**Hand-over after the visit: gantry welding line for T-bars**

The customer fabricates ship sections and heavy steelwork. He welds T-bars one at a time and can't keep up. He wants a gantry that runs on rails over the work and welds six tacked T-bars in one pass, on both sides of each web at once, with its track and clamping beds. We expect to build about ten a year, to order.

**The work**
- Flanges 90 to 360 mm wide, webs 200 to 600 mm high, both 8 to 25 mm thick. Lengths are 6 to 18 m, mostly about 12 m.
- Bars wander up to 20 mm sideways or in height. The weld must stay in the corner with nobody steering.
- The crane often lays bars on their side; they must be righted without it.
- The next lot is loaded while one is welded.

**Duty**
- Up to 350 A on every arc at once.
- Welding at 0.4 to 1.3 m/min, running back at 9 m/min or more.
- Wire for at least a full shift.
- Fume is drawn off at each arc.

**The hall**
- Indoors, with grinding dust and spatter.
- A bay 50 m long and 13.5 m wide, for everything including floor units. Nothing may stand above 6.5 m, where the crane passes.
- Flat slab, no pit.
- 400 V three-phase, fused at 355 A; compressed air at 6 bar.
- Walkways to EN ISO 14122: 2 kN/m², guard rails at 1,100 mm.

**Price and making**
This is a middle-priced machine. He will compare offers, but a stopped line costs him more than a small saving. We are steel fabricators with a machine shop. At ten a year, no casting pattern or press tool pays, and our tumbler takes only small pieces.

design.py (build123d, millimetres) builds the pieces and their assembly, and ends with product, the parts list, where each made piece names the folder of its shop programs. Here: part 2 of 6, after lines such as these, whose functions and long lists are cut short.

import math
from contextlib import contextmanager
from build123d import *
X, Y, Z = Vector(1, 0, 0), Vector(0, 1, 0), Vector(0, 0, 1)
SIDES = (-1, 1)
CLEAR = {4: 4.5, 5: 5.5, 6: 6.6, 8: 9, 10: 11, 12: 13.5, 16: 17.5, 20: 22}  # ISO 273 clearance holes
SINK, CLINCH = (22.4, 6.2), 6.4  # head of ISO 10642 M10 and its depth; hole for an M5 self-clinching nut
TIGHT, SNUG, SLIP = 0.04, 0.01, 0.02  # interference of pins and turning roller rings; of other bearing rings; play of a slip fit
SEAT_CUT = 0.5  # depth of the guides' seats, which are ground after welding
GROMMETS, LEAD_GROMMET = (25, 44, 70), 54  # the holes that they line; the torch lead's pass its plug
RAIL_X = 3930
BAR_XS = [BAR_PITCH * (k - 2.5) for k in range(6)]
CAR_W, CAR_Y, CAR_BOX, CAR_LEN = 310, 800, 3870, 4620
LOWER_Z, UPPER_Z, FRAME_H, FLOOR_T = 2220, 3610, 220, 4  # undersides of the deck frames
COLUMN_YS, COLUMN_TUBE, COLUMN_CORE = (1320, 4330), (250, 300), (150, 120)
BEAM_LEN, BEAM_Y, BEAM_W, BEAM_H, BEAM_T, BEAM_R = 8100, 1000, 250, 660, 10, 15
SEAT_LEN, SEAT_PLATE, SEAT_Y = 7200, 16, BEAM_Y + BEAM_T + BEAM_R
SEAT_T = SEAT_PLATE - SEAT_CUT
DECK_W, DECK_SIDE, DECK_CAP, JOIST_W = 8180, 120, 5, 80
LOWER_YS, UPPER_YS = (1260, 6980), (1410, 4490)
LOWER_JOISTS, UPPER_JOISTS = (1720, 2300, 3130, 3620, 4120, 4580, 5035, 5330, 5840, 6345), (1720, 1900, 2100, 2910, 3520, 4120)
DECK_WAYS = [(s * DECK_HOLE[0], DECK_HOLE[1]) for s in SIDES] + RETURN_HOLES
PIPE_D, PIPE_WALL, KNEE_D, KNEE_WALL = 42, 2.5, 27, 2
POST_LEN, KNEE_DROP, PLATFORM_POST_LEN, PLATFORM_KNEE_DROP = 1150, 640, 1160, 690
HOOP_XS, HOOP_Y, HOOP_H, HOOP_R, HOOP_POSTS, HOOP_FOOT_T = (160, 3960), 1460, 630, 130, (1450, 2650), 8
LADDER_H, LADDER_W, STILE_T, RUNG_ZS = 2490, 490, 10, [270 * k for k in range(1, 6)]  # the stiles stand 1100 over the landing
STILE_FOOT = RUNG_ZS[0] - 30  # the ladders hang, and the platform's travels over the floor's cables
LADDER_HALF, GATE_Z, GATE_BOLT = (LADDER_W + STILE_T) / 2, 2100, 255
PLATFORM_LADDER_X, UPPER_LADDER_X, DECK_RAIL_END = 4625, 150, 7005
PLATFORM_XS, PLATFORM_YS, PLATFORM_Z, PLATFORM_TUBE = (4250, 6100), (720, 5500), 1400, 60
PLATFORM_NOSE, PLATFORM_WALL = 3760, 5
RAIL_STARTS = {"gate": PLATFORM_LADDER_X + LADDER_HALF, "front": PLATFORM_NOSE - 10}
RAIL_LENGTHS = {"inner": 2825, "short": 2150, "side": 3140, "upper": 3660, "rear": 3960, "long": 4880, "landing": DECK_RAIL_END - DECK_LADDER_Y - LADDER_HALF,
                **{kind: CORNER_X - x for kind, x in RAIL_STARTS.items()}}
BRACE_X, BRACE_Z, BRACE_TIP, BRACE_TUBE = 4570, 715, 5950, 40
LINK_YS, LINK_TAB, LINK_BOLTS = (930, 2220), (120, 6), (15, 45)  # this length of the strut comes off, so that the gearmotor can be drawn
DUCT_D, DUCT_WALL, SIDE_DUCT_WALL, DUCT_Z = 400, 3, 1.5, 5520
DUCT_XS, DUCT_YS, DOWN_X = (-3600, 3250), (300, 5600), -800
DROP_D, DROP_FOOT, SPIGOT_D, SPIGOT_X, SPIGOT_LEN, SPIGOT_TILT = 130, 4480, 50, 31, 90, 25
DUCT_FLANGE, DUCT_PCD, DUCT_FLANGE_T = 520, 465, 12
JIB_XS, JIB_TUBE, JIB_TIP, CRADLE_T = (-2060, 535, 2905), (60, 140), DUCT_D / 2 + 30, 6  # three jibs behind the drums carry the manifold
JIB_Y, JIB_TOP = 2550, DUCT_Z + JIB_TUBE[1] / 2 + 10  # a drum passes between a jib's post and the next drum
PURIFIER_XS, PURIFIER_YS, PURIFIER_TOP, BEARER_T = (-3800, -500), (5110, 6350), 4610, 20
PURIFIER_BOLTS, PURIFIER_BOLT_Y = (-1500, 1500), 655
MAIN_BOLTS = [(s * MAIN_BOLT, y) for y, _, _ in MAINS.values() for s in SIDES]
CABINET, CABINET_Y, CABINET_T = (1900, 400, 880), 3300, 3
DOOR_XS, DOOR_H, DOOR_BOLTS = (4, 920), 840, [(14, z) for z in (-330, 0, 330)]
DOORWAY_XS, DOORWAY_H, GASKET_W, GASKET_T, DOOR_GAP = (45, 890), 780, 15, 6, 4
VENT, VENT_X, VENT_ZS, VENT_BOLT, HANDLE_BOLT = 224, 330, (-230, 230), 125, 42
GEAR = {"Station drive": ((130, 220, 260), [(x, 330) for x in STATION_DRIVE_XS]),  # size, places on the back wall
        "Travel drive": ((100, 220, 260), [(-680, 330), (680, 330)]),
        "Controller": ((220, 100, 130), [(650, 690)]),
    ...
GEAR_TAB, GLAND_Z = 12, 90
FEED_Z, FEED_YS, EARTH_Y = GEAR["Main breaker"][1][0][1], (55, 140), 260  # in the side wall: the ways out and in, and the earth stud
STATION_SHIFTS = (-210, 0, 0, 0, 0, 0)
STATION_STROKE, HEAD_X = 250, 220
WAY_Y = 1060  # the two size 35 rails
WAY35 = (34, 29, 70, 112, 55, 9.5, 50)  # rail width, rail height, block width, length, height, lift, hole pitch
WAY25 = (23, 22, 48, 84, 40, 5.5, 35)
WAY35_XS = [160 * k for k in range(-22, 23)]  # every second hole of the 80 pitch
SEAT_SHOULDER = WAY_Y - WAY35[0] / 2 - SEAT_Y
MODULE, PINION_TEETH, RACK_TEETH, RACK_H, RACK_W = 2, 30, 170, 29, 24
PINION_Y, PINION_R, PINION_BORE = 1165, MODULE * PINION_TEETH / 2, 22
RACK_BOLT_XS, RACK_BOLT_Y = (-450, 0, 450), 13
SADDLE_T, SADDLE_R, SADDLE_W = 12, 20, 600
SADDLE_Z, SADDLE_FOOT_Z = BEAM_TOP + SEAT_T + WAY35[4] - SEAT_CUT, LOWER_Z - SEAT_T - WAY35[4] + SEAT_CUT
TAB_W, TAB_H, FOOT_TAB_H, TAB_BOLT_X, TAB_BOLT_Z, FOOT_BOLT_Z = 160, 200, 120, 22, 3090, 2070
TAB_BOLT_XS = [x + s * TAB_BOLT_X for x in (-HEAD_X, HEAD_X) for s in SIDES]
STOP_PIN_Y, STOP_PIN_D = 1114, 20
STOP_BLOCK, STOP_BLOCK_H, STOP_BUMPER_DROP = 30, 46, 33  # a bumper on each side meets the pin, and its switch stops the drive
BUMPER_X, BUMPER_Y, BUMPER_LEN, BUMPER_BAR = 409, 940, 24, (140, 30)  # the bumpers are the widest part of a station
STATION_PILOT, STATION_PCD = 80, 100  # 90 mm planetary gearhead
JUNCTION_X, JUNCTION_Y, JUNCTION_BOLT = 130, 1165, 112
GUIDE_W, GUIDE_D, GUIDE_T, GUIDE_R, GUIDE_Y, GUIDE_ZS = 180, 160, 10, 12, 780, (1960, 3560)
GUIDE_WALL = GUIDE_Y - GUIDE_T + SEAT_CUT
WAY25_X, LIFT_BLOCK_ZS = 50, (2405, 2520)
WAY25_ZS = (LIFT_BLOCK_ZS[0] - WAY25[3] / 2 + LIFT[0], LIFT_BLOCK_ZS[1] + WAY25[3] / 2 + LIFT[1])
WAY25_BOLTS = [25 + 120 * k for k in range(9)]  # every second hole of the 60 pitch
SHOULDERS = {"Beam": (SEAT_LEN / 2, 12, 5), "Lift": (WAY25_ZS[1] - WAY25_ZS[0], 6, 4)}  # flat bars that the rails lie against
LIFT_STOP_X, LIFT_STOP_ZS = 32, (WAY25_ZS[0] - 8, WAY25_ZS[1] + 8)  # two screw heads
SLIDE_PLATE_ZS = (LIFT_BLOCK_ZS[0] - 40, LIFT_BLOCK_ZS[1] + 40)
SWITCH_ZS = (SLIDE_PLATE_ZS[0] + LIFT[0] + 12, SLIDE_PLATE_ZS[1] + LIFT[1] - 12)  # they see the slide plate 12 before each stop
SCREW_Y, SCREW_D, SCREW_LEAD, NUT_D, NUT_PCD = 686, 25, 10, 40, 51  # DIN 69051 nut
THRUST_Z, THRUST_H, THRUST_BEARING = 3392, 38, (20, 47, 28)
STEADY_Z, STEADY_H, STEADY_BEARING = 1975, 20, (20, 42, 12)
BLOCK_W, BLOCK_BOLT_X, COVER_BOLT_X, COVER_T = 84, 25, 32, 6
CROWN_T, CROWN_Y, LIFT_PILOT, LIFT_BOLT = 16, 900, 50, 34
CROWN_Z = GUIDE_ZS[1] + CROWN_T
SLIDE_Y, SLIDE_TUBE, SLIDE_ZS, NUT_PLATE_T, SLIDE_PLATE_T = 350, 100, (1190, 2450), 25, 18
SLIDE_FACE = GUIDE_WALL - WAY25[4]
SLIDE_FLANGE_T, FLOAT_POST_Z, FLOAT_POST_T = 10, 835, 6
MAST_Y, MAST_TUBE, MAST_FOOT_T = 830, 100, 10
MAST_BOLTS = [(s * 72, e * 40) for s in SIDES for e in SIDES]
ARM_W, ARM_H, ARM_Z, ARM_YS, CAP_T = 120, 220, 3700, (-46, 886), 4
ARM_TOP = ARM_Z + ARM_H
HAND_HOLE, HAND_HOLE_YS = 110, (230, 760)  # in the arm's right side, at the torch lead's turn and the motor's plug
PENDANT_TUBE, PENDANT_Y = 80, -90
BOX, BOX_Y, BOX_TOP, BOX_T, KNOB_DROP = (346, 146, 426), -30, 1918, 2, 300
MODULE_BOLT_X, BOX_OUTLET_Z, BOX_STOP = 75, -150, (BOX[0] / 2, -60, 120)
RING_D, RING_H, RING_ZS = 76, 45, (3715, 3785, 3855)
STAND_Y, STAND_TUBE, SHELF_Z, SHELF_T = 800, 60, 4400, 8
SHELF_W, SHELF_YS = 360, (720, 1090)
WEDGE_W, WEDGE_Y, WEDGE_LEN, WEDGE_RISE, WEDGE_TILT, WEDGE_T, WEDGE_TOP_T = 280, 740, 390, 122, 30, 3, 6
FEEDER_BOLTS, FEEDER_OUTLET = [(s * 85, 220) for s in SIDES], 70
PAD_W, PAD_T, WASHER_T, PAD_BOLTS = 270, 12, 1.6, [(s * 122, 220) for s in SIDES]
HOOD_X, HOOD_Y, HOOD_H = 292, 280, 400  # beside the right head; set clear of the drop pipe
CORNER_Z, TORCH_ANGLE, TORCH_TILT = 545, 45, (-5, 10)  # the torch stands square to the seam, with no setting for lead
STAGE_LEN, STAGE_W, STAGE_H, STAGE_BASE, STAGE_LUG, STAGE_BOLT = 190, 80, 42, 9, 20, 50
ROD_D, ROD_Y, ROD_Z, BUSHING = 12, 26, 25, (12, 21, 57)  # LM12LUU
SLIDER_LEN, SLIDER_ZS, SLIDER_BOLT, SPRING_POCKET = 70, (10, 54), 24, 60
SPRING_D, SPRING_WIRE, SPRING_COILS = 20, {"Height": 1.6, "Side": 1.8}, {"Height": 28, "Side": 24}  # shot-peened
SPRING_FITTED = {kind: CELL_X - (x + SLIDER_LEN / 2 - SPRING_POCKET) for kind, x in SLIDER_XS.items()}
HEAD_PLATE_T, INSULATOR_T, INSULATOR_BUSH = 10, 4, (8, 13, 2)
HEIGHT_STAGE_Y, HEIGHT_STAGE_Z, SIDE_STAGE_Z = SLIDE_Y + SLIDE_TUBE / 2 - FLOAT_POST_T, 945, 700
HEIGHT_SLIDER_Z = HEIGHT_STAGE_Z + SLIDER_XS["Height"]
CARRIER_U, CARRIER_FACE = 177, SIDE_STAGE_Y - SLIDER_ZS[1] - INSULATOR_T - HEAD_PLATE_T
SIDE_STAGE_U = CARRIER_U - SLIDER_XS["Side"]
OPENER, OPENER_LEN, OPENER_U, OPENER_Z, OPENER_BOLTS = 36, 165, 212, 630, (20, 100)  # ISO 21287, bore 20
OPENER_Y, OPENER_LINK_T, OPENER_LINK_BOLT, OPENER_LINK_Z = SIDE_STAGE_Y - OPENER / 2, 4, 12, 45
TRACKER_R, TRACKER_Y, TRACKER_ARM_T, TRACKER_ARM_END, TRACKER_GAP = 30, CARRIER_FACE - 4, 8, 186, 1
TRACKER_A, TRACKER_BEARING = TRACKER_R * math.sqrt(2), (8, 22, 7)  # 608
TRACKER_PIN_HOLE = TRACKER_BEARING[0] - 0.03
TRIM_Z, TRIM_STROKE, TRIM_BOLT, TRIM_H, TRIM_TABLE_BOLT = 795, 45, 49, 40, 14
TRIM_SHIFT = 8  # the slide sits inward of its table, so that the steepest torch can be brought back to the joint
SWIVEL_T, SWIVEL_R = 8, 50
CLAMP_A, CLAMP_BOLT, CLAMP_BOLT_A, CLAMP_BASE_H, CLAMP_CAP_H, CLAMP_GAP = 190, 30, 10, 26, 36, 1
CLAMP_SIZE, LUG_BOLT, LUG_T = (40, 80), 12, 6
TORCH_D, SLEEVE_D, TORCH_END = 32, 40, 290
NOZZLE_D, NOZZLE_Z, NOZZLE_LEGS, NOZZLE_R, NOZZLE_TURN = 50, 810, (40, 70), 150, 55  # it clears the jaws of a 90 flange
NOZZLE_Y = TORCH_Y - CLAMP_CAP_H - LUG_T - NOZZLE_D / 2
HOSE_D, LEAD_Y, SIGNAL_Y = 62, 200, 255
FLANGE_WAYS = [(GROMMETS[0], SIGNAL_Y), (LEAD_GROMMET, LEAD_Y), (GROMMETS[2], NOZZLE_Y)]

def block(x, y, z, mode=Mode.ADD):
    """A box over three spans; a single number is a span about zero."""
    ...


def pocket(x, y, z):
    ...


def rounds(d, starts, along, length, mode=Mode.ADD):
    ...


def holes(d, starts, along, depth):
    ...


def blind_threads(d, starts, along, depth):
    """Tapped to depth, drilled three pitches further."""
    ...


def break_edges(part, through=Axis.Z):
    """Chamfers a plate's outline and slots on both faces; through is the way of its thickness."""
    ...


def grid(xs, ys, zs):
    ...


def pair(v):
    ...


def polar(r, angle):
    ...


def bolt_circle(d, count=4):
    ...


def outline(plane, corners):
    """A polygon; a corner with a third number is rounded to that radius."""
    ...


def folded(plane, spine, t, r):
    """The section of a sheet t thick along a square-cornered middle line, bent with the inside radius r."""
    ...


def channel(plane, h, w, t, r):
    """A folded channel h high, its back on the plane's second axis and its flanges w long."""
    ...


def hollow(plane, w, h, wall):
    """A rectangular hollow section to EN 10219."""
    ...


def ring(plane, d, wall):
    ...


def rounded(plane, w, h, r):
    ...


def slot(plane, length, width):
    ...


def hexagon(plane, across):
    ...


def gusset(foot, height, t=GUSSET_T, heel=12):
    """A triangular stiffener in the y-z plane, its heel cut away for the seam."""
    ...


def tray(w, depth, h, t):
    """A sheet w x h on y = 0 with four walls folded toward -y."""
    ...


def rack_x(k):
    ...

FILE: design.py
def stop_pin_xs():
    return [x + s * (STATION_STROKE + (STOP_BLOCK + STOP_PIN_D) / 2 + BUMPER_LEN) for x in BAR_XS for s in SIDES]


def seat_blank(w):
    with BuildPart() as part:
        block(SEAT_LEN, (0, w), (0, SEAT_PLATE))
    return part.part


def rail_seat(w):
    """Ground and drilled once the beam is welded, stress-relieved and straightened."""
    add(seat_blank(w))
    pocket(SEAT_LEN, (SEAT_SHOULDER, w), (SEAT_T, SEAT_PLATE))
    holes(8, grid(WAY35_XS, WAY_Y - SEAT_Y, 0), Z, SEAT_T)


def make_top_seat():
    with BuildPart() as part:
        rail_seat(BEAM_W - 2 * (BEAM_T + BEAM_R))
        holes(6, grid([rack_x(k) + x for k in range(6) for x in RACK_BOLT_XS], PINION_Y + PINION_R + RACK_BOLT_Y - SEAT_Y, 0), Z, SEAT_T)
        holes(STOP_PIN_D - TIGHT, grid(stop_pin_xs(), STOP_PIN_Y - SEAT_Y, 0), Z, SEAT_T)
    return part.part


def make_bottom_seat():
    with BuildPart() as part:
        rail_seat(2 * (WAY_Y - SEAT_Y))
    return part.part


def make_shoulder(kind):
    """Welded beside a rail's seat and ground with it; its datum face lies on y = 0."""
    length, w, h = SHOULDERS[kind]
    with BuildPart() as part:
        block(length, (SEAT_CUT - w, 0), (0, h))
    return part.part


# ======================================================================== Decks

def make_lower_deck_side():
    with BuildPart() as part:
        extrude(hollow(Plane.XZ, DECK_SIDE, FRAME_H, 6), amount=(LOWER_YS[1] - LOWER_YS[0]) / 2 - DECK_CAP, both=True)
    return part.part


def make_upper_deck_side():
    with BuildPart() as part:
        extrude(hollow(Plane.XZ, DECK_SIDE, FRAME_H, 6), amount=(UPPER_YS[1] - UPPER_YS[0]) / 2 - DECK_CAP, both=True)
    return part.part


def make_deck_cap():
    with BuildPart() as part:
        extrude(rounded(Plane.XZ, DECK_SIDE, FRAME_H, 12), amount=DECK_CAP / 2, both=True)
    return part.part


def make_deck_joist():
    with BuildPart() as part:
        extrude(channel(Plane.YZ, FRAME_H, JOIST_W, 6, 14), amount=DECK_W / 2 - DECK_SIDE, both=True)
    return part.part


def floor_width(ys, count):
    return (ys[1] - ys[0] - 2 * DECK_CAP) / count


def make_lower_front_floor():
    with BuildPart() as part:
        block(DECK_W, (0, floor_width(LOWER_YS, 3)), (0, FLOOR_T))
        for d, places in ((GROMMETS[2], DECK_WAYS), (CLINCH, MAIN_BOLTS)):
            holes(d, [(x, y - LOWER_YS[0] - DECK_CAP, 0) for x, y in places], Z, FLOOR_T)
        break_edges(part)
    return part.part


def make_lower_floor():
    with BuildPart() as part:
        block(DECK_W, (0, floor_width(LOWER_YS, 3)), (0, FLOOR_T))
        break_edges(part)
    return part.part


def make_upper_floor():
    with BuildPart() as part:
        block(DECK_W, (0, floor_width(UPPER_YS, 2)), (0, FLOOR_T))
        break_edges(part)
    return part.part


def make_upper_front_floor():
    with BuildPart() as part:
        block(DECK_W, (0, floor_width(UPPER_YS, 2)), (0, FLOOR_T))
        with Locations(*grid(JIB_XS, JIB_Y - UPPER_YS[0] - DECK_CAP, FLOOR_T / 2)):  # for the jibs' posts
            Box(JIB_TUBE[0] + 2, JIB_TUBE[1] + 2, FLOOR_T, mode=Mode.SUBTRACT)
        break_edges(part)
    return part.part


def make_purifier_bearer():
    with BuildPart() as part:
        block(PURIFIER_XS[1] - PURIFIER_XS[0], 120, (0, BEARER_T))
        holes(16, grid(PURIFIER_BOLTS, 0, 0), Z, BEARER_T)
        break_edges(part)
    return part.part


# ======================================================================== Handrails and ladders
# A post hangs from the middle of its top rail, which lies along y in the post's notch.

def rail_post(length, knee=None):
    extrude(ring(Plane.XY.offset(-length), PIPE_D, PIPE_WALL), amount=length - 8)
    holes(PIPE_D, [(0, -PIPE_D, 0)], Y, 2 * PIPE_D)
    if knee:
        holes(KNEE_D, [(0, -PIPE_D, -knee)], Y, 2 * PIPE_D)


def make_deck_post():
    with BuildPart() as part:
        rail_post(POST_LEN, KNEE_DROP)
    return part.part


def make_platform_post():
    with BuildPart() as part:
        rail_post(PLATFORM_POST_LEN, PLATFORM_KNEE_DROP)
    return part.part


def make_hoop_post():
    with BuildPart() as part:
        rail_post(HOOP_H)
    return part.part


def make_hoop_foot():
    with BuildPart() as part:
        extrude(rounded(Plane.XY, 110, 76, 8), amount=HOOP_FOOT_T)
    return part.part


def rail(kind, d, wall):
    length, notched = RAIL_LENGTHS[kind], kind in RAIL_STARTS
    extrude(ring(Plane.XZ, d, wall), amount=8 * notched - length)
    if notched:
        holes(d, [(-d, length, 0)], X, 2 * d)


def make_top_rail(kind):
    with BuildPart() as part:
        rail(kind, PIPE_D, PIPE_WALL)
    return part.part


def make_knee_rail(kind):
    with BuildPart() as part:
        rail(kind, KNEE_D, KNEE_WALL)
    return part.part


def make_hoop():
    span = HOOP_XS[1] - HOOP_XS[0]
    with BuildPart() as part:
        with BuildLine(Plane.XZ) as path:
            FilletPolyline((0, 0), (0, HOOP_H), (span, HOOP_H), (span, 0), radius=HOOP_R)
        sweep(ring(Plane.XY, PIPE_D, PIPE_WALL), path.line)
    return part.part


def make_ladder_stile():
    with BuildPart() as part:
        block(STILE_T, (0, 60), (STILE_FOOT, LADDER_H))
        holes(KNEE_D, grid(-STILE_T / 2, 30, RUNG_ZS), X, STILE_T)
        holes(8, grid(-STILE_T / 2, 30, [GATE_Z + z for z in pair(GATE_BOLT)]), X, STILE_T)
        break_edges(part, Axis.X)
    return part.part


def make_ladder_rung():
    with BuildPart() as part:
        rounds(KNEE_D, [(-LADDER_HALF, 0, 0)], X, 2 * LADDER_HALF)
    return part.part


# ======================================================================== Side platform

PLATFORM_FRAME_Z = PLATFORM_Z - FLOOR_T - PLATFORM_TUBE
BRACE_RUN, BRACE_RISE = BRACE_TIP - BRACE_X - PLATFORM_TUBE / 2, PLATFORM_FRAME_Z - BRACE_Z - BRACE_TUBE / 2


def make_platform_floor():
    with BuildPart() as part:
        block((0, PLATFORM_XS[1] - PLATFORM_XS[0]), (0, PLATFORM_YS[1] - PLATFORM_YS[0]), (0, FLOOR_T))
        break_edges(part)
    return part.part


def make_platform_front():
    with BuildPart() as part:
        extrude(hollow(Plane.YZ, PLATFORM_TUBE, PLATFORM_TUBE, PLATFORM_WALL), amount=PLATFORM_XS[1] - PLATFORM_NOSE)
    return part.part


def make_platform_stringer():
    with BuildPart() as part:
        extrude(hollow(Plane.XZ, PLATFORM_TUBE, PLATFORM_TUBE, PLATFORM_WALL), amount=PLATFORM_YS[0] + PLATFORM_TUBE - PLATFORM_YS[1])
    return part.part


def make_platform_joist():
    with BuildPart() as part:
        extrude(hollow(Plane.YZ, PLATFORM_TUBE, PLATFORM_TUBE, PLATFORM_WALL), amount=PLATFORM_XS[1] - PLATFORM_XS[0] - 2 * PLATFORM_TUBE)
    return part.part


def make_platform_tie():
    with BuildPart() as part:
        extrude(hollow(Plane.YZ, PLATFORM_TUBE, PLATFORM_TUBE, PLATFORM_WALL), amount=PLATFORM_XS[0] - RAIL_X - COLUMN_TUBE[0] / 2)
    return part.part


def make_brace_post():
    with BuildPart() as part:
        extrude(hollow(Plane.XY, PLATFORM_TUBE, PLATFORM_TUBE, PLATFORM_WALL), amount=PLATFORM_FRAME_Z - BRACE_Z)
    return part.part


def make_brace():
    """A flat from the foot of the brace post to the underside of the joist."""
    with BuildPart() as part:
        extrude(outline(Plane.XZ, [(0, 0), (BRACE_RUN, BRACE_RISE), (BRACE_RUN - 50 * BRACE_RUN / BRACE_RISE, BRACE_RISE), (0, 50)]), amount=8, both=True)
        break_edges(part, Axis.Y)
    return part.part


def strut(length, threads=()):
    extrude(hollow(Plane.XZ, BRACE_TUBE, BRACE_TUBE, PLATFORM_WALL), amount=-length)
    if threads:
        holes(5, grid(0, threads, -BRACE_TUBE / 2), Z, PLATFORM_WALL)


def make_strut_stub():
    length = LINK_YS[0] - PLATFORM_YS[0]
    with BuildPart() as part:
        strut(length, [length - y for y in LINK_BOLTS])
    return part.part


def make_brace_strut():
    with BuildPart() as part:
        strut(PLATFORM_YS[1] - LINK_YS[1], LINK_BOLTS)
    return part.part


def make_strut_link():
    with BuildPart() as part:
        strut(LINK_YS[1] - LINK_YS[0] - 4)
    return part.part


def make_link_tab():
    with BuildPart() as part:
        extrude(rounded(Plane.XY, BRACE_TUBE, LINK_TAB[0], 5), amount=-LINK_TAB[1])
        holes(6.5, grid(0, LINK_BOLTS, 0), -Z, LINK_TAB[1])
    return part.part


def make_brace_tie():
    with BuildPart() as part:
        extrude(hollow(Plane.YZ, BRACE_TUBE, BRACE_TUBE, PLATFORM_WALL), amount=BRACE_X - BRACE_TUBE / 2 - RAIL_X - CAR_W / 2)
    return part.part


def make_tail_tie():
    with BuildPart() as part:
        extrude(hollow(Plane.YZ, BRACE_TUBE, BRACE_TUBE, PLATFORM_WALL), amount=BRACE_X - PLATFORM_TUBE / 2 - RAIL_X - CAR_W / 2)
    return part.part


def make_stile_tie():  # steadies the stile that carries the platform's gate
    with BuildPart() as part:
        extrude(hollow(Plane.YZ, BRACE_TUBE, BRACE_TUBE, PLATFORM_WALL), amount=PLATFORM_LADDER_X - LADDER_HALF - DECK_W / 2)
    return part.part


# ======================================================================== Fume ducts
# Each length lies along x; a mitre is given by the way that the next length leaves it.

DROP_XS = [x + shift for x, shift in zip(BAR_XS, STATION_SHIFTS)]
DROP_TOP = DUCT_Z - DUCT_D / 2 + 18
DUCT_LENGTHS = {"left": -DUCT_XS[0], "right": DUCT_XS[1], "side": DUCT_YS[1] - DUCT_YS[0], "rear": DOWN_X - DUCT_XS[0], "down": DUCT_Z - PURIFIER_TOP - DUCT_FLANGE_T}


def duct(length, start=None, end=None, drops=(), wall=DUCT_WALL):
    extrude(ring(Plane.YZ.offset(-DUCT_D), DUCT_D, wall), amount=length + 2 * DUCT_D)
    split(bisect_by=Plane((0, 0, 0), z_dir=X if start is None else X - start))
    split(bisect_by=Plane((length, 0, 0), z_dir=-X if end is None else -X - end))
    if drops:
        holes(DROP_D, grid(drops, 0, 0), -Z, DUCT_D)


def make_left_duct():
    with BuildPart() as part:
        duct(DUCT_LENGTHS["left"], start=Y, drops=[x - DUCT_XS[0] for x in DROP_XS if x < 0])
    return part.part


def make_right_duct():
    with BuildPart() as part:
        duct(DUCT_LENGTHS["right"], drops=[x for x in DROP_XS if x > 0])
    return part.part


def make_side_duct():
    with BuildPart() as part:
        duct(DUCT_LENGTHS["side"], start=-Y, end=-Y, wall=SIDE_DUCT_WALL)
    return part.part


def make_rear_duct():
    with BuildPart() as part:
        duct(DUCT_LENGTHS["rear"], start=-Y, end=-Z)
    return part.part


def make_down_duct():
    with BuildPart() as part:
        duct(DUCT_LENGTHS["down"], end=Z)
    return part.part


def make_duct_cap():
    with BuildPart() as part:
        rounds(DUCT_D, [(0, 0, 0)], X, DUCT_WALL)
        break_edges(part, Axis.X)
    return part.part


def make_duct_flange():
    with BuildPart() as part:
        extrude(ring(Plane.XY, DUCT_FLANGE, (DUCT_FLANGE - DUCT_D) / 2 + 8), amount=DUCT_FLANGE_T)
        holes(CLEAR[16], [(u, v, 0) for u, v in bolt_circle(DUCT_PCD, 8)], Z, DUCT_FLANGE_T)
        break_edges(part)
    return part.part


def make_drop_pipe():
    with BuildPart() as part:
        extrude(ring(Plane.XY, DROP_D, 2), amount=DROP_TOP - DROP_FOOT)
    return part.part


def make_drop_cap():
    with BuildPart() as part:
        rounds(DROP_D, [(0, 0, 0)], -Z, 3)
        holes(SPIGOT_D - 5, grid(pair(SPIGOT_X), 0, 0), -Z, 3)
    return part.part


def make_hose_spigot():
    with BuildPart() as part:
        extrude(ring(Plane.XY.offset(SPIGOT_D), SPIGOT_D, 2), amount=-SPIGOT_LEN - SPIGOT_D)
        split(bisect_by=Plane((0, 0, 0), z_dir=(-math.sin(math.radians(SPIGOT_TILT)), 0, -math.cos(math.radians(SPIGOT_TILT)))))
    return part.part


def make_jib_sill():  # spreads a jib's moment over the upper deck's joists
    with BuildPart() as part:
        extrude(hollow(Plane.XZ, *JIB_TUBE, 5), amount=UPPER_JOISTS[0] - UPPER_JOISTS[-1] - JOIST_W)
    return part.part


def make_jib_post():
    with BuildPart() as part:
        extrude(hollow(Plane.XY, *JIB_TUBE, 5), amount=JIB_TOP - UPPER_Z)
    return part.part


def make_jib_cap():
    with BuildPart() as part:
        extrude(rounded(Plane.XY, *JIB_TUBE, 10), amount=CAP_T)
    return part.part


def make_front_jib():
    with BuildPart() as part:
        extrude(hollow(Plane.XZ, *JIB_TUBE, 5), amount=DUCT_YS[0] + JIB_TIP - JIB_Y + JIB_TUBE[1] / 2)
    return part.part


def make_side_jib():
    with BuildPart() as part:
        extrude(hollow(Plane.XZ, *JIB_TUBE, 5), amount=DUCT_XS[0] + JIB_TIP - JIB_XS[0] + JIB_TUBE[0] / 2)
    return part.part


def make_duct_cradle():
    """Two of these join a jib to a third of the duct's round; origin on the duct's axis."""
    y, z = polar(DUCT_D / 2, 60)
    half = [(y, z + 20), (y + 50, z + 20), (JIB_TIP + 150, JIB_TUBE[1] / 2 - 15)]
    with BuildPart() as part:
        extrude(outline(Plane.YZ, half + [(u, -v) for u, v in half[::-1]]), amount=CRADLE_T / 2, both=True)
        holes(DUCT_D, [(-CRADLE_T / 2, 0, 0)], X, CRADLE_T)
    return part.part


# ======================================================================== Control cabinet
# Its back wall lies on y = 0; it is turned round on the deck, so that it opens to the rear.

CABINET_WAYS = [(GROMMETS[1], grid([x for name in ("Station drive", "Travel drive") for x, _ in GEAR[name][1]], 0, GLAND_Z - CABINET[2] / 2), -Y),
                (GROMMETS[2], grid(pair(850), 0, GLAND_Z - CABINET[2] / 2), -Y),
                (GROMMETS[2], grid(-CABINET[0] / 2, [-y for y in FEED_YS], FEED_Z - CABINET[2] / 2), X)]
EARTH_STUD = (-CABINET[0] / 2, -EARTH_Y, FEED_Z - CABINET[2] / 2)
HANDLE_AT = Vector(GEAR["Main breaker"][1][0][0], 0, FEED_Z - CABINET[2] / 2 - 20)


def make_cabinet():
    w, depth, h = CABINET
    with BuildPart() as part:
        tray(w, depth, h, CABINET_T)
        holes(CLINCH, [(x, 0, z - h / 2 + s * (size[2] / 2 + GEAR_TAB)) for size, places in GEAR.values() for x, z in places for s in SIDES], -Y, CABINET_T)
        for hole, mouths, along in CABINET_WAYS:
            holes(hole, mouths, along, CABINET_T)
        holes(CLEAR[10], [EARTH_STUD], X, CABINET_T)
    return part.part


def make_cabinet_corner():
    """Welded tight into a relieved corner of the case."""
    t = CABINET_T
    with BuildPart() as part:
        extrude(folded(Plane.XZ, [(30, t / 2), (t / 2, t / 2), (t / 2, 30)], t, t), amount=CABINET[1] / 2 - t, both=True)
    return part.part


def make_cabinet_front():
    w, _, h = CABINET
    with BuildPart() as part:
        block(w, (-CABINET_T, 0), h)
        for s in SIDES:
            pocket(tuple(s * x for x in DOORWAY_XS), (-CABINET_T, 0), DOORWAY_H)
            holes(CLINCH, [(s * x, 0, z) for x, z in DOOR_BOLTS], -Y, CABINET_T)
        break_edges(part, Axis.Y)
    return part.part


def door(s):
    x, z = s * VENT_X, VENT_ZS[s > 0]
    block(tuple(s * u for u in DOOR_XS), (-CABINET_T, 0), DOOR_H)
    holes(CLEAR[5], [(s * u, 0, v) for u, v in DOOR_BOLTS], -Y, CABINET_T)
    pocket((x - VENT / 2, x + VENT / 2), (-CABINET_T, 0), (z - VENT / 2, z + VENT / 2))
    holes(CLINCH, grid([x + u for u in pair(VENT_BOLT)], 0, z), -Y, CABINET_T)


def make_fan_door():
    with BuildPart() as part:
        door(-1)
        holes(22.5, [HANDLE_AT], -Y, CABINET_T)
        holes(CLINCH, [HANDLE_AT + X * u for u in pair(HANDLE_BOLT)], -Y, CABINET_T)
        break_edges(part, Axis.Y)
    return part.part


def make_outlet_door():
    with BuildPart() as part:
        door(1)
        break_edges(part, Axis.Y)
    return part.part


# ======================================================================== Saddles
# Origin on the face toward the guide blocks, at the backs of the guide bodies.

BLOCK_SEAT_YS = tuple(WAY_Y - GUIDE_Y + y for y in pair(WAY35[2] / 2 + 1))


def saddle_plate(depth, tab_h):
    t = SADDLE_T
    block(SADDLE_W, (60, depth), (0, t))
    for x in pair(HEAD_X):
        extrude(folded(Plane.YZ.offset(x), [(t / 2, tab_h), (t / 2, t / 2), (depth, t / 2)], t, SADDLE_R), amount=TAB_W / 2, both=True)
        holes(CLEAR[8], [(x + u, WAY_Y - GUIDE_Y + v, 0) for u, v, _ in grid(pair(WAY35[6] / 2), pair(WAY35[6] / 2), 0)], Z, t)


def saddle_blank():
    y = PINION_Y - GUIDE_Y
    with BuildPart() as part:
        saddle_plate(y + 65, TAB_H)
        with BuildSketch(Plane.XZ), Locations(*[(x, TAB_BOLT_Z - SADDLE_Z) for x in TAB_BOLT_XS]):
            SlotOverall(CLEAR[10] + 6, CLEAR[10], rotation=90)  # takes up the welded beam's error of height
        extrude(amount=-SADDLE_T, mode=Mode.SUBTRACT)
        holes(STATION_PILOT + 0.8, [(-HEAD_X, y, 0)], Z, SADDLE_T)  # the gearhead is shifted in it to set the backlash
        holes(6, [(u - HEAD_X, y + v, 0) for u, v in bolt_circle(STATION_PCD)] + [(JUNCTION_X + x, JUNCTION_Y - GUIDE_Y, 0) for x in pair(JUNCTION_BOLT)], Z, SADDLE_T)
    return part.part


def make_saddle():
    with BuildPart() as part:
        add(saddle_blank())
        pocket(SADDLE_W, BLOCK_SEAT_YS, (0, SEAT_CUT))
    return part.part


def foot_blank():
    with BuildPart() as part:
        saddle_plate(WAY_Y - GUIDE_Y + 50, FOOT_TAB_H)
        holes(CLEAR[10], grid(TAB_BOLT_XS, 0, SADDLE_FOOT_Z - FOOT_BOLT_Z), Y, SADDLE_T)
    return part.part


def make_saddle_foot():
    with BuildPart() as part:
        add(foot_blank())
        pocket(SADDLE_W, BLOCK_SEAT_YS, (0, SEAT_CUT))
    return part.part


def make_saddle_gusset():
    with BuildPart() as part:
        gusset(200, TAB_H - 30, heel=SADDLE_R + 4)
    return part.part


def make_foot_gusset():
    with BuildPart() as part:
        gusset(200, FOOT_TAB_H - 20, heel=SADDLE_R + 4)
    return part.part


def make_stop_block():
    with BuildPart() as part:
        block(STOP_BLOCK, STOP_BLOCK, (-STOP_BLOCK_H, 0))
        holes(8, [(-STOP_BLOCK / 2, 0, -STOP_BUMPER_DROP)], X, STOP_BLOCK)
    return part.part


def make_bumper_bar():
    length, side = BUMPER_BAR
    with BuildPart() as part:
        block((-length, 0), side, side)
        blind_threads(8, [(0, 0, 0)], -X, 16)
    return part.part


PINION_W, PINION_HUB_D, PINION_H, PINION_BACKLASH, PINION_SCREW_Z = 26, 44, 45, 0.15, 36


def make_pinion():
    """Module 2, 30 teeth, 20 degrees; keyed and set-screwed on the gearhead's shaft."""
    base, root, tip = PINION_R * math.cos(math.radians(20)), PINION_R - 1.25 * MODULE, PINION_R + MODULE
    unrolled = lambda r: math.degrees(math.tan(math.acos(base / r)) - math.acos(base / r))
    half = lambda r: math.degrees((MODULE * math.pi / 2 - PINION_BACKLASH) / 2 / PINION_R) + unrolled(PINION_R) - unrolled(max(r, base))
    step = 360 / PINION_TEETH
    with BuildPart() as part:
        with BuildSketch():
            with BuildLine():
                for k in range(PINION_TEETH):
                    left, right = ([polar(r, k * step + s * half(r)) for r in (root, base + 0.3, PINION_R + 0.2, tip)] for s in SIDES)
                    Line(*left[:2])
                    ThreePointArc(*left[1:])
                    Line(left[3], right[3])
                    ThreePointArc(*right[:0:-1])
                    Polyline(right[1], right[0], polar(root, (k + 1) * step - half(root)))
            make_face()
        extrude(amount=PINION_W)
        rounds(PINION_HUB_D, [(0, 0, PINION_W)], Z, PINION_H - PINION_W)
        holes(PINION_BORE, [(0, 0, 0)], Z, PINION_H)
        pocket((0, PINION_BORE / 2 + 2.8), 6, (0, PINION_H))
        holes(6, [(0, 0, PINION_SCREW_Z)], X, PINION_HUB_D)
    return part.part


# ======================================================================== Lifts

RAIL_SEAT_XS = (-WAY25_X - WAY25[0] / 2, WAY25_X + WAY25[0] / 2 + 1)  # the left rail lies against its shoulder, and the right one is run in from it

def guide_blank():
    """A channel, open to the front; origin at the foot of its back."""
    side = (GUIDE_W - GUIDE_T) / 2
    with BuildPart() as part:
        extrude(folded(Plane.XY, [(-side, -GUIDE_D), (-side, -GUIDE_T / 2), (side, -GUIDE_T / 2), (side, -GUIDE_D)], GUIDE_T, GUIDE_R), amount=GUIDE_ZS[1] - GUIDE_ZS[0])
    return part.part


def make_guide_body():
    z0 = GUIDE_ZS[0]
    with BuildPart() as part:
        add(guide_blank())
        pocket(RAIL_SEAT_XS, (-GUIDE_T, SEAT_CUT - GUIDE_T), (0, GUIDE_ZS[1] - z0))
        holes(6, grid(pair(WAY25_X), 0, [WAY25_ZS[0] + z - z0 for z in WAY25_BOLTS]), -Y, GUIDE_T)
        holes(10, grid(pair(TAB_BOLT_X), 0, (TAB_BOLT_Z - z0, FOOT_BOLT_Z - z0)) + grid(LIFT_STOP_X, 0, [z - z0 for z in LIFT_STOP_ZS]), -Y, GUIDE_T)
        holes(CLEAR[8], grid(pair(BLOCK_BOLT_X), 0, (THRUST_Z + THRUST_H / 2 - z0, STEADY_Z + STEADY_H / 2 - z0)), -Y, GUIDE_T)
        holes(12, grid(-GUIDE_W / 2, SLIDE_FACE - SLIDE_PLATE_T / 2 - GUIDE_Y, [z - z0 for z in SWITCH_ZS]), X, GUIDE_T)  # M12 x 1, proximity switches
    return part.part


def make_guide_crown():
    """Carries the lift motor and the pendant's mast; origin on the screw's axis."""
    with BuildPart() as part:
        block(GUIDE_W, (GUIDE_Y - GUIDE_D - SCREW_Y, CROWN_Y - SCREW_Y), (0, CROWN_T))
        holes(LIFT_PILOT, [(0, 0, 0)], Z, CROWN_T)
        holes(6, grid(pair(LIFT_BOLT), pair(LIFT_BOLT), 0), Z, CROWN_T)
        holes(10, [(x, MAST_Y - SCREW_Y + y, 0) for x, y in MAST_BOLTS], Z, CROWN_T)
        holes(GROMMETS[2], [(0, MAST_Y - SCREW_Y, 0)], Z, CROWN_T)
    return part.part


def bearing_block(h):
    block(BLOCK_W, (-36, GUIDE_WALL - SCREW_Y), (0, h))
    blind_threads(8, grid(pair(BLOCK_BOLT_X), GUIDE_WALL - SCREW_Y, h / 2), -Y, 18)


def make_thrust_block():
    with BuildPart() as part:
        bearing_block(THRUST_H)
        holes(THRUST_BEARING[1] - SNUG, [(0, 0, THRUST_H)], -Z, THRUST_BEARING[2])
        holes(41, [(0, 0, 0)], Z, THRUST_H)
        blind_threads(6, grid(pair(COVER_BOLT_X), 0, THRUST_H), -Z, 13)
    return part.part


def make_thrust_cover():
    with BuildPart() as part:
        extrude(rounded(Plane.XY, BLOCK_W, 66, 10), amount=COVER_T)
        holes(41, [(0, 0, 0)], Z, COVER_T)
        holes(CLEAR[6], grid(pair(COVER_BOLT_X), 0, 0), Z, COVER_T)
    return part.part


def make_steady_block():
    with BuildPart() as part:
        bearing_block(STEADY_H)
        holes(STEADY_BEARING[1] - SNUG, [(0, 0, 0)], Z, STEADY_H)
    return part.part


def lift_block_bolts():
    return [(x + u, z + v) for x in pair(WAY25_X) for z in LIFT_BLOCK_ZS for u in pair(WAY25[6] / 2) for v in pair(WAY25[6] / 2)]


def slide_plate_blank(stock=0):
    with BuildPart() as part:
        block(2 * WAY25_X + WAY25[2], (-SLIDE_PLATE_T, stock), tuple(z - SLIDE_ZS[1] for z in SLIDE_PLATE_ZS))
    return part.part


def make_slide_plate():
    """Its milled back lies on the four guide blocks; origin at the height of the nut plate."""
    with BuildPart() as part:
        add(slide_plate_blank())
        holes(CLEAR[6], [(x, 0, z - SLIDE_ZS[1]) for x, z in lift_block_bolts()], -Y, SLIDE_PLATE_T)
    return part.part


def make_nut_plate():
    with BuildPart() as part:
        block(SLIDE_TUBE + 16, (SLIDE_Y - SLIDE_TUBE / 2 - SCREW_Y, SLIDE_FACE - SLIDE_PLATE_T - SCREW_Y), (0, NUT_PLATE_T))
        holes(NUT_D, [(0, 0, 0)], Z, NUT_PLATE_T)
        holes(6, [(u, v, 0) for u, v in bolt_circle(NUT_PCD)], Z, NUT_PLATE_T)
        break_edges(part)
    return part.part


def make_slide_cheek():
    reach = SLIDE_FACE - SLIDE_PLATE_T - SLIDE_Y
    with BuildPart() as part:
        extrude(outline(Plane.YZ, [(-20, 0), (reach, 0), (reach, -80), (60, -80), (-20, -180)]), amount=3, both=True)
        break_edges(part, Axis.X)
    return part.part


def make_slide_tube():
    with BuildPart() as part:
        extrude(hollow(Plane.XY, SLIDE_TUBE, SLIDE_TUBE, 4), amount=SLIDE_ZS[1] - SLIDE_ZS[0])
    return part.part


def make_slide_flange():
    """Its tongue guides the fume hose, the torch lead and the load cells' cables."""
    nose = NOZZLE_Y - SLIDE_Y - 52
    with BuildPart() as part:
        extrude(outline(Plane.XY, [(-65, 62), (65, 62), (65, nose, 40), (-65, nose, 40)]), amount=SLIDE_FLANGE_T)
        for d, y in FLANGE_WAYS:
            holes(d, [(0, y - SLIDE_Y, 0)], Z, SLIDE_FLANGE_T)
        break_edges(part)
    return part.part


def make_float_post():
    t, side = FLOAT_POST_T, 57
    with BuildPart() as part:
        extrude(folded(Plane.XY, [(-side, -SLIDE_TUBE), (-side, -t / 2), (side, -t / 2), (side, -SLIDE_TUBE)], t, 8), amount=SLIDE_ZS[0] - SLIDE_FLANGE_T - FLOAT_POST_Z)
        holes(CLEAR[8], grid(0, 0, [HEIGHT_STAGE_Z - FLOAT_POST_Z + v for v in pair(STAGE_BOLT)]), -Y, t)
    return part.part


# ======================================================================== Sprung float stages
# The slider runs along x; the spring lies toward +x.

def make_stage_frame():
    with BuildPart() as part:
        block(STAGE_LEN, STAGE_W, (0, STAGE_H))
        pocket(STAGE_LEN - 2 * STAGE_LUG, STAGE_W, (STAGE_BASE, STAGE_H))
        holes(ROD_D, grid(-STAGE_LEN / 2, pair(ROD_Y), ROD_Z), X, STAGE_LEN)
        holes(6, grid((STAGE_LUG - STAGE_LEN) / 2, pair(ROD_Y), STAGE_H), -Z, STAGE_H - ROD_Z)  # set screws
        holes(24, [(STAGE_LEN / 2, 0, ROD_Z)], -X, STAGE_LUG)  # M24 x 1.5, the load cell
        holes(8, grid(pair(STAGE_BOLT), 0, 0), Z, STAGE_BASE)
    return part.part


def make_stage_slider():
    with BuildPart() as part:
        block(SLIDER_LEN, STAGE_W, SLIDER_ZS)
        holes(BUSHING[1], grid(-SLIDER_LEN / 2, pair(ROD_Y), ROD_Z), X, SLIDER_LEN)
        holes(SPRING_D + 1.5, [(SLIDER_LEN / 2, 0, ROD_Z)], -X, SPRING_POCKET)
        blind_threads(6, grid(pair(SLIDER_BOLT), 0, SLIDER_ZS[1]), -Z, 12)
        for s in SIDES:  # for the opener's link, on a left or a right head
            blind_threads(5, grid(pair(OPENER_LINK_BOLT), s * STAGE_W / 2, OPENER_LINK_Z), -s * Y, 12)
    return part.part


def make_float_spring(kind):
    with BuildPart() as part:
        extrude(ring(Plane.XY, SPRING_D, SPRING_WIRE[kind]), amount=SPRING_FITTED[kind])
    return part.part


def make_hanger():
    """Joins the height slider to the side stage and its opener; origin at the side stage's middle."""
    x, z, low = HEAD_X - SIDE_STAGE_U, HEIGHT_SLIDER_Z - SIDE_STAGE_Z, OPENER_Z - SIDE_STAGE_Z
    near, far = (OPENER_U - SIDE_STAGE_U + u for u in OPENER_BOLTS)
    corners = [(-66, -30), (0, -30), (near - 15, low - 15), (far + 15, low - 15), (far + 15, low + 15), (x + 46, 0), (x + 46, z + 40), (x - 46, z + 40), (x - 46, 50), (x - 66, 30), (-66, 30)]
    with BuildPart() as part:
        extrude(outline(Plane.XZ, corners), amount=HEAD_PLATE_T / 2, both=True)
        holes(CLEAR[6], grid(x, -HEAD_PLATE_T / 2, [z + v for v in pair(SLIDER_BOLT)]), Y, HEAD_PLATE_T)
        holes(CLEAR[8], grid(pair(STAGE_BOLT), -HEAD_PLATE_T / 2, 0), Y, HEAD_PLATE_T)
        holes(CLEAR[5], grid((near, far), -HEAD_PLATE_T / 2, low), Y, HEAD_PLATE_T)
        break_edges(part, Axis.Y)
    return part.part


def make_opener_link():
    """Hangs under the side slider, either way round, and reaches down to the opener's rod; origin on the slider's underside."""
    t, x, drop = OPENER_LINK_T, (OPENER_LINK_T - SLIDER_LEN) / 2, SIDE_STAGE_Z - STAGE_W / 2 - OPENER_Z
    middle = sum(SLIDER_ZS) / 2
    with BuildPart() as part:
        extrude(folded(Plane.XZ, [(x, -drop - 10), (x, -t / 2), (OPENER_LINK_BOLT + 10, -t / 2)], t, t), amount=SLIDER_ZS[1] - middle, both=True)
        holes(CLEAR[5], grid(pair(OPENER_LINK_BOLT), pair(OPENER_LINK_Z - middle), 0), -Z, t)
        holes(CLEAR[6], grid(-SLIDER_LEN / 2, pair(middle - OPENER / 2), -drop), X, t)
    return part.part


def make_head_insulator():  # keeps the welding current, which reaches the tracking wheel, out of all guides and bearings
    with BuildPart() as part:
        extrude(rounded(Plane.XZ, SLIDER_LEN + 10, STAGE_W, 5), amount=INSULATOR_T / 2, both=True)
        holes(CLEAR[6], grid(pair(SLIDER_BOLT), -INSULATOR_T / 2, 0), Y, INSULATOR_T)
    return part.part


# ======================================================================== Tracking wheel and torch holder
# Drawn for the right head, and turned over for the left.

def on_bisector(a, n=0, origin=(0, 0)):
    """(u, z) of the point a out from the joint's corner along the torch, and n above that line."""
    c, s = polar(1, TORCH_ANGLE)
    return a * c - n * s - origin[0], CORNER_Z + a * s + n * c - origin[1]


def make_carrier():
    """Origin at the side slider's middle; the wheel's arm is let into its tongue."""
    origin, top, half = (CARRIER_U, SIDE_STAGE_Z), TRIM_Z - SIDE_STAGE_Z, TRACKER_ARM_T / 2 + 0.1
    tongue = [on_bisector(TRACKER_ARM_END + a, n, origin) for a, n in ((10, -20), (-30, -20), (-30, -half), (0, -half), (0, half), (-30, half), (-30, 20), (45, 20))]
    with BuildPart() as part:
        extrude(outline(Plane.XZ, [(tongue[-1][0], top + 58), (24, top + 58), (24, 30), (40, 14), (40, tongue[0][1]), *tongue]), amount=HEAD_PLATE_T / 2, both=True)
        holes(INSULATOR_BUSH[0], grid(pair(SLIDER_BOLT), -HEAD_PLATE_T / 2, 0), Y, HEAD_PLATE_T)
        holes(4, grid(-TRIM_SHIFT, -HEAD_PLATE_T / 2, [top + v for v in pair(TRIM_BOLT)]), Y, HEAD_PLATE_T)
    return part.part


def make_tracker_arm():
    reach = TRACKER_ARM_END - TRACKER_A
    with BuildPart() as part:
        extrude(outline(Plane.XY, [(-13, -13, 8), (reach, -13), (reach, 13), (-13, 13, 8)]), amount=TRACKER_ARM_T / 2, both=True)
        holes(TRACKER_PIN_HOLE, [(0, 0, -TRACKER_ARM_T / 2)], Z, TRACKER_ARM_T)
    return part.part


TRACKER_ZS = (TRACKER_ARM_T / 2 + TRACKER_GAP, 26)


def make_tracker_half():
    """Half of the ball-shaped wheel: one half rolls on the web, the other on the flange."""
    with BuildPart() as part:
        Sphere(TRACKER_R)
        block(3 * TRACKER_R, 3 * TRACKER_R, TRACKER_ZS, Mode.INTERSECT)
        holes(TRACKER_BEARING[1] - SNUG, [(0, 0, TRACKER_ZS[0])], Z, TRACKER_BEARING[2])
        holes(18, [(0, 0, 0)], Z, TRACKER_R)
    return part.part


def make_swivel():
    """Round plate on the cross slide; the torch clamp turns on one screw and is locked by the other in the arc slot."""
    origin = (CARRIER_U, TRIM_Z)
    pivot, lock = (on_bisector(CLAMP_A + CLAMP_BOLT_A, n, origin) for n in (CLAMP_BOLT, -CLAMP_BOLT))
    with BuildPart() as part:
        with BuildSketch(Plane.XZ):
            Circle(SWIVEL_R)
            Polygon((-35, 0), (pivot[0] - 16, pivot[1]), (lock[0] - 22, lock[1] - 18), (lock[0] + 16, lock[1] - 18), (lock[0] + 26, lock[1] + 12), (20, 0), align=None)
            with Locations(pivot):
                SlotArc(Edge.make_circle(2 * CLAMP_BOLT, start_angle=TORCH_ANGLE + 270 + TORCH_TILT[0], end_angle=TORCH_ANGLE + 270 + TORCH_TILT[1]), 6.4, mode=Mode.SUBTRACT)
        extrude(amount=SWIVEL_T / 2, both=True)
        holes(6.4, [(pivot[0], -SWIVEL_T / 2, pivot[1])], Y, SWIVEL_T)
        holes(CLEAR[5], grid(0, -SWIVEL_T / 2, pair(TRIM_TABLE_BOLT)), Y, SWIVEL_T)
    return part.part


def make_clamp_base():
    """The torch lies along x; z points to the front."""
    with BuildPart() as part:
        block(*CLAMP_SIZE, (-CLAMP_BASE_H, -CLAMP_GAP))
        holes(SLEEVE_D, [(-CLAMP_SIZE[0] / 2, 0, 0)], X, CLAMP_SIZE[0])
        holes(6, grid(pair(CLAMP_BOLT_A), pair(CLAMP_BOLT), 0), -Z, CLAMP_BASE_H)
    return part.part


def make_clamp_cap():
    with BuildPart() as part:
        block(*CLAMP_SIZE, (CLAMP_GAP, CLAMP_CAP_H))
        holes(SLEEVE_D, [(-CLAMP_SIZE[0] / 2, 0, 0)], X, CLAMP_SIZE[0])
        holes(CLEAR[6], grid(-CLAMP_BOLT_A, pair(CLAMP_BOLT), 0), Z, CLAMP_CAP_H)
        holes(11, grid(-CLAMP_BOLT_A, pair(CLAMP_BOLT), CLAMP_CAP_H), -Z, 7)
        blind_threads(5, grid(pair(LUG_BOLT), 0, CLAMP_CAP_H), -Z, 12)
    return part.part


SLEEVE_LEN, SLEEVE_SLIT = 48, 3


def make_torch_sleeve():  # slit, so that the clamp squeezes it onto the torch
    with BuildPart() as part:
        extrude(ring(Plane.YZ, SLEEVE_D, (SLEEVE_D - TORCH_D) / 2), amount=SLEEVE_LEN / 2, both=True)
        pocket(SLEEVE_LEN, SLEEVE_SLIT, (0, SLEEVE_D))
    return part.part


def make_nozzle_lug():
    with BuildPart() as part:
        extrude(outline(Plane.XY, [(-22, 14, 6), (22, 14, 6), (22, -62, 6), (-22, -62, 6)]), amount=LUG_T / 2, both=True)
        holes(CLEAR[5], grid(pair(LUG_BOLT), 0, -LUG_T / 2), Z, LUG_T)
    return part.part


def make_fume_nozzle():
    """Starts downward from the hose and curves in beside the arc."""
    with BuildPart() as part:
        with BuildLine(Plane.XZ) as path:
            Line((0, 0), (0, -NOZZLE_LEGS[0]))
            bend = CenterArc((-NOZZLE_R, -NOZZLE_LEGS[0]), NOZZLE_R, 0, -NOZZLE_TURN)
            PolarLine(bend @ 1, NOZZLE_LEGS[1], -90 - NOZZLE_TURN)
        sweep(ring(Plane.XY, NOZZLE_D, 2), path.line)
    return part.part


# ======================================================================== Pendants

def make_mast_foot():
    with BuildPart() as part:
        extrude(rounded(Plane.XY, GUIDE_W, 120, 8), amount=MAST_FOOT_T)
        holes(CLEAR[10], [(x, y, 0) for x, y in MAST_BOLTS], Z, MAST_FOOT_T)
        holes(60, [(0, 0, 0)], Z, MAST_FOOT_T)
    return part.part


def make_mast():
    with BuildPart() as part:
        extrude(hollow(Plane.XY, MAST_TUBE, MAST_TUBE, 4), amount=ARM_Z - CROWN_Z - MAST_FOOT_T)
    return part.part


def make_arm():
    """The lift motor reaches up into it, and the torch lead and the cables run through it; origin on the screw's axis."""
    with BuildPart() as part:
        extrude(hollow(Plane.XZ.offset(SCREW_Y - ARM_YS[0]), ARM_W, ARM_H, 4), amount=ARM_YS[0] - ARM_YS[1])
        for d, y in ((92, SCREW_Y), (70, MAST_Y), (LEAD_GROMMET, LEAD_Y)):
            holes(d, [(0, y - SCREW_Y, -ARM_H / 2)], Z, 4)
        holes(52, [(0, STAND_Y - SCREW_Y, ARM_H / 2)], -Z, 4)
        holes(HAND_HOLE, grid(ARM_W / 2, [y - SCREW_Y for y in HAND_HOLE_YS], 0), -X, 4)
    return part.part


def make_arm_rear_cap():
    with BuildPart() as part:
        extrude(rounded(Plane.XZ, ARM_W, ARM_H, 8), amount=CAP_T / 2, both=True)
    return part.part


def make_arm_front_cap():
    with BuildPart() as part:
        extrude(rounded(Plane.XZ, ARM_W, ARM_H, 8), amount=CAP_T / 2, both=True)
        holes(50, [(0, -CAP_T / 2, 0)], Y, CAP_T)
    return part.part


def make_pendant_tube():
    with BuildPart() as part:
        extrude(hollow(Plane.XY, PENDANT_TUBE, PENDANT_TUBE, 3), amount=ARM_TOP - CAP_T - BOX_TOP)
        holes(50, [(0, PENDANT_TUBE / 2, ARM_Z + ARM_H / 2 - BOX_TOP)], -Y, 3)
    return part.part


def make_pendant_cap():
    with BuildPart() as part:
        extrude(rounded(Plane.XY, PENDANT_TUBE, PENDANT_TUBE, 6), amount=CAP_T)
    return part.part


def make_hose_ring():
    with BuildPart() as part:
        extrude(ring(Plane.XY, RING_D, 3), amount=RING_H)
    return part.part


def make_control_box():
    w, depth, h = BOX
    with BuildPart() as part:
        tray(w, depth, h, BOX_T)
        holes(GROMMETS[1], [(0, PENDANT_Y - BOX_Y, h / 2)], -Z, BOX_T)
        holes(GROMMETS[0], [(0, 0, BOX_OUTLET_Z)], -Y, BOX_T)
        holes(3.3, grid(pair(MODULE_BOLT_X), 0, 0), -Y, BOX_T)
        holes(22.5, [BOX_STOP], -X, BOX_T)  # IEC 60947-5-1 mounting hole
        for s in SIDES:
            holes(3.3, [(s * w / 2, 10 - depth, 0)], -s * X, BOX_T)
    return part.part


def make_box_lid():
    w, _, h = BOX
    with BuildPart() as part:
        tray(w + 2 * BOX_T, 24, h + 2 * BOX_T + 1, BOX_T)
        holes(22.5, [(0, 0, h / 2 - KNOB_DROP)], -Y, BOX_T)  # IEC 60947-5-1 mounting hole
        for s in SIDES:
            holes(4.5, [(s * (w / 2 + BOX_T), -14, 0)], -s * X, BOX_T)
    return part.part


# ======================================================================== Feeder stands

def make_stand_post():
    with BuildPart() as part:
        extrude(hollow(Plane.XY, STAND_TUBE, STAND_TUBE, 3), amount=SHELF_Z - ARM_TOP)
    return part.part


WEDGE_RUN = polar(WEDGE_LEN, WEDGE_TILT)[0]


def make_left_shelf():
    with BuildPart() as part:
        block(SHELF_W, (SHELF_YS[0] - STAND_Y, SHELF_YS[1] - STAND_Y), (0, SHELF_T))
        holes(LEAD_GROMMET, [(0, 0, 0)], Z, SHELF_T)
        break_edges(part)
    return part.part


def make_right_shelf():
    """Reaches forward to carry the hood."""
    x, front, rear = SHELF_W / 2, SHELF_YS[0] - STAND_Y, SHELF_YS[1] - STAND_Y
    x0, x1, y0 = HOOD_X - WEDGE_W / 2 - 10, HOOD_X + WEDGE_W / 2 + 10, HOOD_Y - STAND_Y - 10
    y1 = y0 + WEDGE_RUN + 20
    with BuildPart() as part:
        extrude(outline(Plane.XY, [(-x, front), (40, front), (x0, y1 - 60), (x0, y0), (x1, y0), (x1, y1), (x + 80, y1), (x, front), (x, rear), (-x, rear)]), amount=SHELF_T)
        holes(LEAD_GROMMET, [(0, 0, 0)], Z, SHELF_T)
        break_edges(part)
    return part.part


def make_wedge_top():
    """It lies under z = 0, and rises along y once it stands on its cheeks."""
    with BuildPart() as part:
        block(WEDGE_W, (0, WEDGE_LEN), (-WEDGE_TOP_T, 0))
        holes(56, [(0, FEEDER_OUTLET, 0)], -Z, WEDGE_TOP_T)
        holes(20, [(x, y, 0) for x, y in FEEDER_BOLTS], -Z, WEDGE_TOP_T)  # air round the live screws' tips
        holes(6, [(x, y, 0) for x, y in PAD_BOLTS], -Z, WEDGE_TOP_T)
        break_edges(part)
    return part.part


def make_wedge_cheek():
    c, s = polar(1, WEDGE_TILT)
    foot = (WEDGE_RUN - 60) * c, -WEDGE_RISE / c - (WEDGE_RUN - 60) * s
    with BuildPart() as part:
        extrude(outline(Plane.YZ, [(0, -WEDGE_TOP_T), (WEDGE_LEN, -WEDGE_TOP_T), (WEDGE_LEN, -30), foot, (0, -WEDGE_RISE / c)]), amount=WEDGE_T / 2, both=True)
        break_edges(part, Axis.X)
    return part.part


def make_feeder_pad():  # insulates the live feeder from the stand, and no screw bridges it
    with BuildPart() as part:
        extrude(rounded(Plane((0, WEDGE_LEN / 2, 0)), PAD_W, WEDGE_LEN - 10, 10), amount=PAD_T)
        holes(56, [(0, FEEDER_OUTLET, 0)], Z, PAD_T)
        holes(6, [(x, y, 0) for x, y in FEEDER_BOLTS], Z, PAD_T)
        holes(CLEAR[6], [(x, y, 0) for x, y in PAD_BOLTS], Z, PAD_T)
    return part.part


def make_hood_half():
    """Two of these are welded along the ridge; origin under its middle."""
    side = (WEDGE_W + WEDGE_T) / 2
    with BuildPart() as part:
        extrude(folded(Plane.XZ, [(side, -25), (side, HOOD_H), (0, HOOD_H)], WEDGE_T, WEDGE_T), amount=WEDGE_LEN / 2, both=True)
        with BuildSketch(Plane.YZ):
            with Locations((0, HOOD_H / 2 - 30)):
                RectangleRounded(WEDGE_LEN - 90, HOOD_H - 160, 20)
        extrude(amount=WEDGE_W, mode=Mode.SUBTRACT)
    return part.part


# ======================================================================== Bought parts, to their catalogue sizes

def make_cap_screw(d, length):
    """ISO 4762."""
    head, key = {4: (7, 3), 5: (8.5, 4), 6: (10, 5), 8: (13, 6), 10: (16, 8), 12: (18, 10), 16: (24, 14), 20: (30, 17)}[d]
    with BuildPart() as part:
        rounds(head, [(0, 0, 0)], Z, d)
        rounds(d, [(0, 0, 0)], -Z, length)
        extrude(hexagon(Plane.XY.offset(d), key), amount=-0.55 * d, mode=Mode.SUBTRACT)
    return part.part


def make_hex_bolt(d, length):
    """ISO 4017."""
    across, head = {6: (10, 4), 16: (24, 10)}[d]
    with BuildPart() as part:
        extrude(hexagon(Plane.XY, across), amount=head)
        rounds(d, [(0, 0, 0)], -Z, length)
    return part.part


def make_sunk_screw():
    with BuildPart() as part:
        revolve(outline(Plane.XZ, [(0, 0), (SINK[0] / 2, 0), (5, -SINK[1]), (5, -25), (0, -25)]), Axis.Z)
        extrude(hexagon(Plane.XY, 6), amount=-3.6, mode=Mode.SUBTRACT)
    return part.part


def make_shoulder_screw():
    """ISO 7379."""
    with BuildPart() as part:
        rounds(16, [(0, 0, 0)], Z, 7)
        rounds(10, [(0, 0, 0)], -Z, 10)
        rounds(8, [(0, 0, 0)], -Z, 23)
        extrude(hexagon(Plane.XY.offset(7), 5), amount=-4, mode=Mode.SUBTRACT)
    return part.part


def make_nut(d):
    """ISO 4032."""
    across, height = {10: (16, 8.4), 24: (36, 21.5)}[d]
    with BuildPart() as part:
        extrude(hexagon(Plane.XY, across), amount=height)
        holes(d, [(0, 0, 0)], Z, height)
    return part.part


def make_washer():
    with BuildPart() as part:
        extrude(ring(Plane.XY, 12, 2.8), amount=WASHER_T)
    return part.part


def make_tube_plug(d, wall):
    """Pushed into its tube along -z, up to the head."""
    with BuildPart() as part:
        rounds(d - 2 * wall + 0.6, [(0, 0, 0)], -Z, 10)
        rounds(d, [(0, 0, 0)], Z, 3)
    return part.part


def make_clinch_nut():
    with BuildPart() as part:
        rounds(8.7, [(0, 0, 0)], Z, 2)
        rounds(CLINCH, [(0, 0, 0)], -Z, 0.9)
        holes(5, [(0, 0, 2)], -Z, 2.9)
    return part.part


def make_hand_hole_cap():
    """Pushed into its hole along -z, up to the rim."""
    with BuildPart() as part:
        extrude(ring(Plane.XY, HAND_HOLE + 0.6, 2.5), amount=-8)
        rounds(HAND_HOLE + 10, [(0, 0, 0)], Z, 2)
    return part.part


def make_insulating_bush():
    d, collar, t = INSULATOR_BUSH
    with BuildPart() as part:
        rounds(d - 0.1, [(0, 0, 0)], -Z, HEAD_PLATE_T - 0.5)
        rounds(collar, [(0, 0, 0)], Z, t)
        holes(6.2, [(0, 0, t)], -Z, HEAD_PLATE_T + t)
    return part.part


def make_tapping_screw():
    with BuildPart() as part:
        rounds(8, [(0, 0, 0)], Z, 3)
        rounds(4.2, [(0, 0, 0)], -Z, 9.5)
    return part.part


def make_set_screw():
    with BuildPart() as part:
        rounds(6, [(0, 0, 0)], -Z, 10)
        extrude(hexagon(Plane.XY, 3), amount=-3.9, mode=Mode.SUBTRACT)
    return part.part


def make_grommet(hole):
    """Pushed into its hole along -z, up to the lip."""
    with BuildPart() as part:
        rounds(hole + 0.6, [(0, 0, 0)], -Z, 8)
        rounds(hole + 6, [(0, 0, 0)], Z, 3)
        holes(hole - 4, [(0, 0, 3)], -Z, 11)
    return part.part


def make_pin(d, length):
    with BuildPart() as part:
        rounds(d, [(0, 0, 0)], Z, length)
        chamfer(part.edges().filter_by(GeomType.CIRCLE), 0.1 * d)
    return part.part


def make_key(size):
    with BuildPart() as part:
        extrude(slot(Plane.XZ, size[2], size[0]), amount=-size[1])
    return part.part
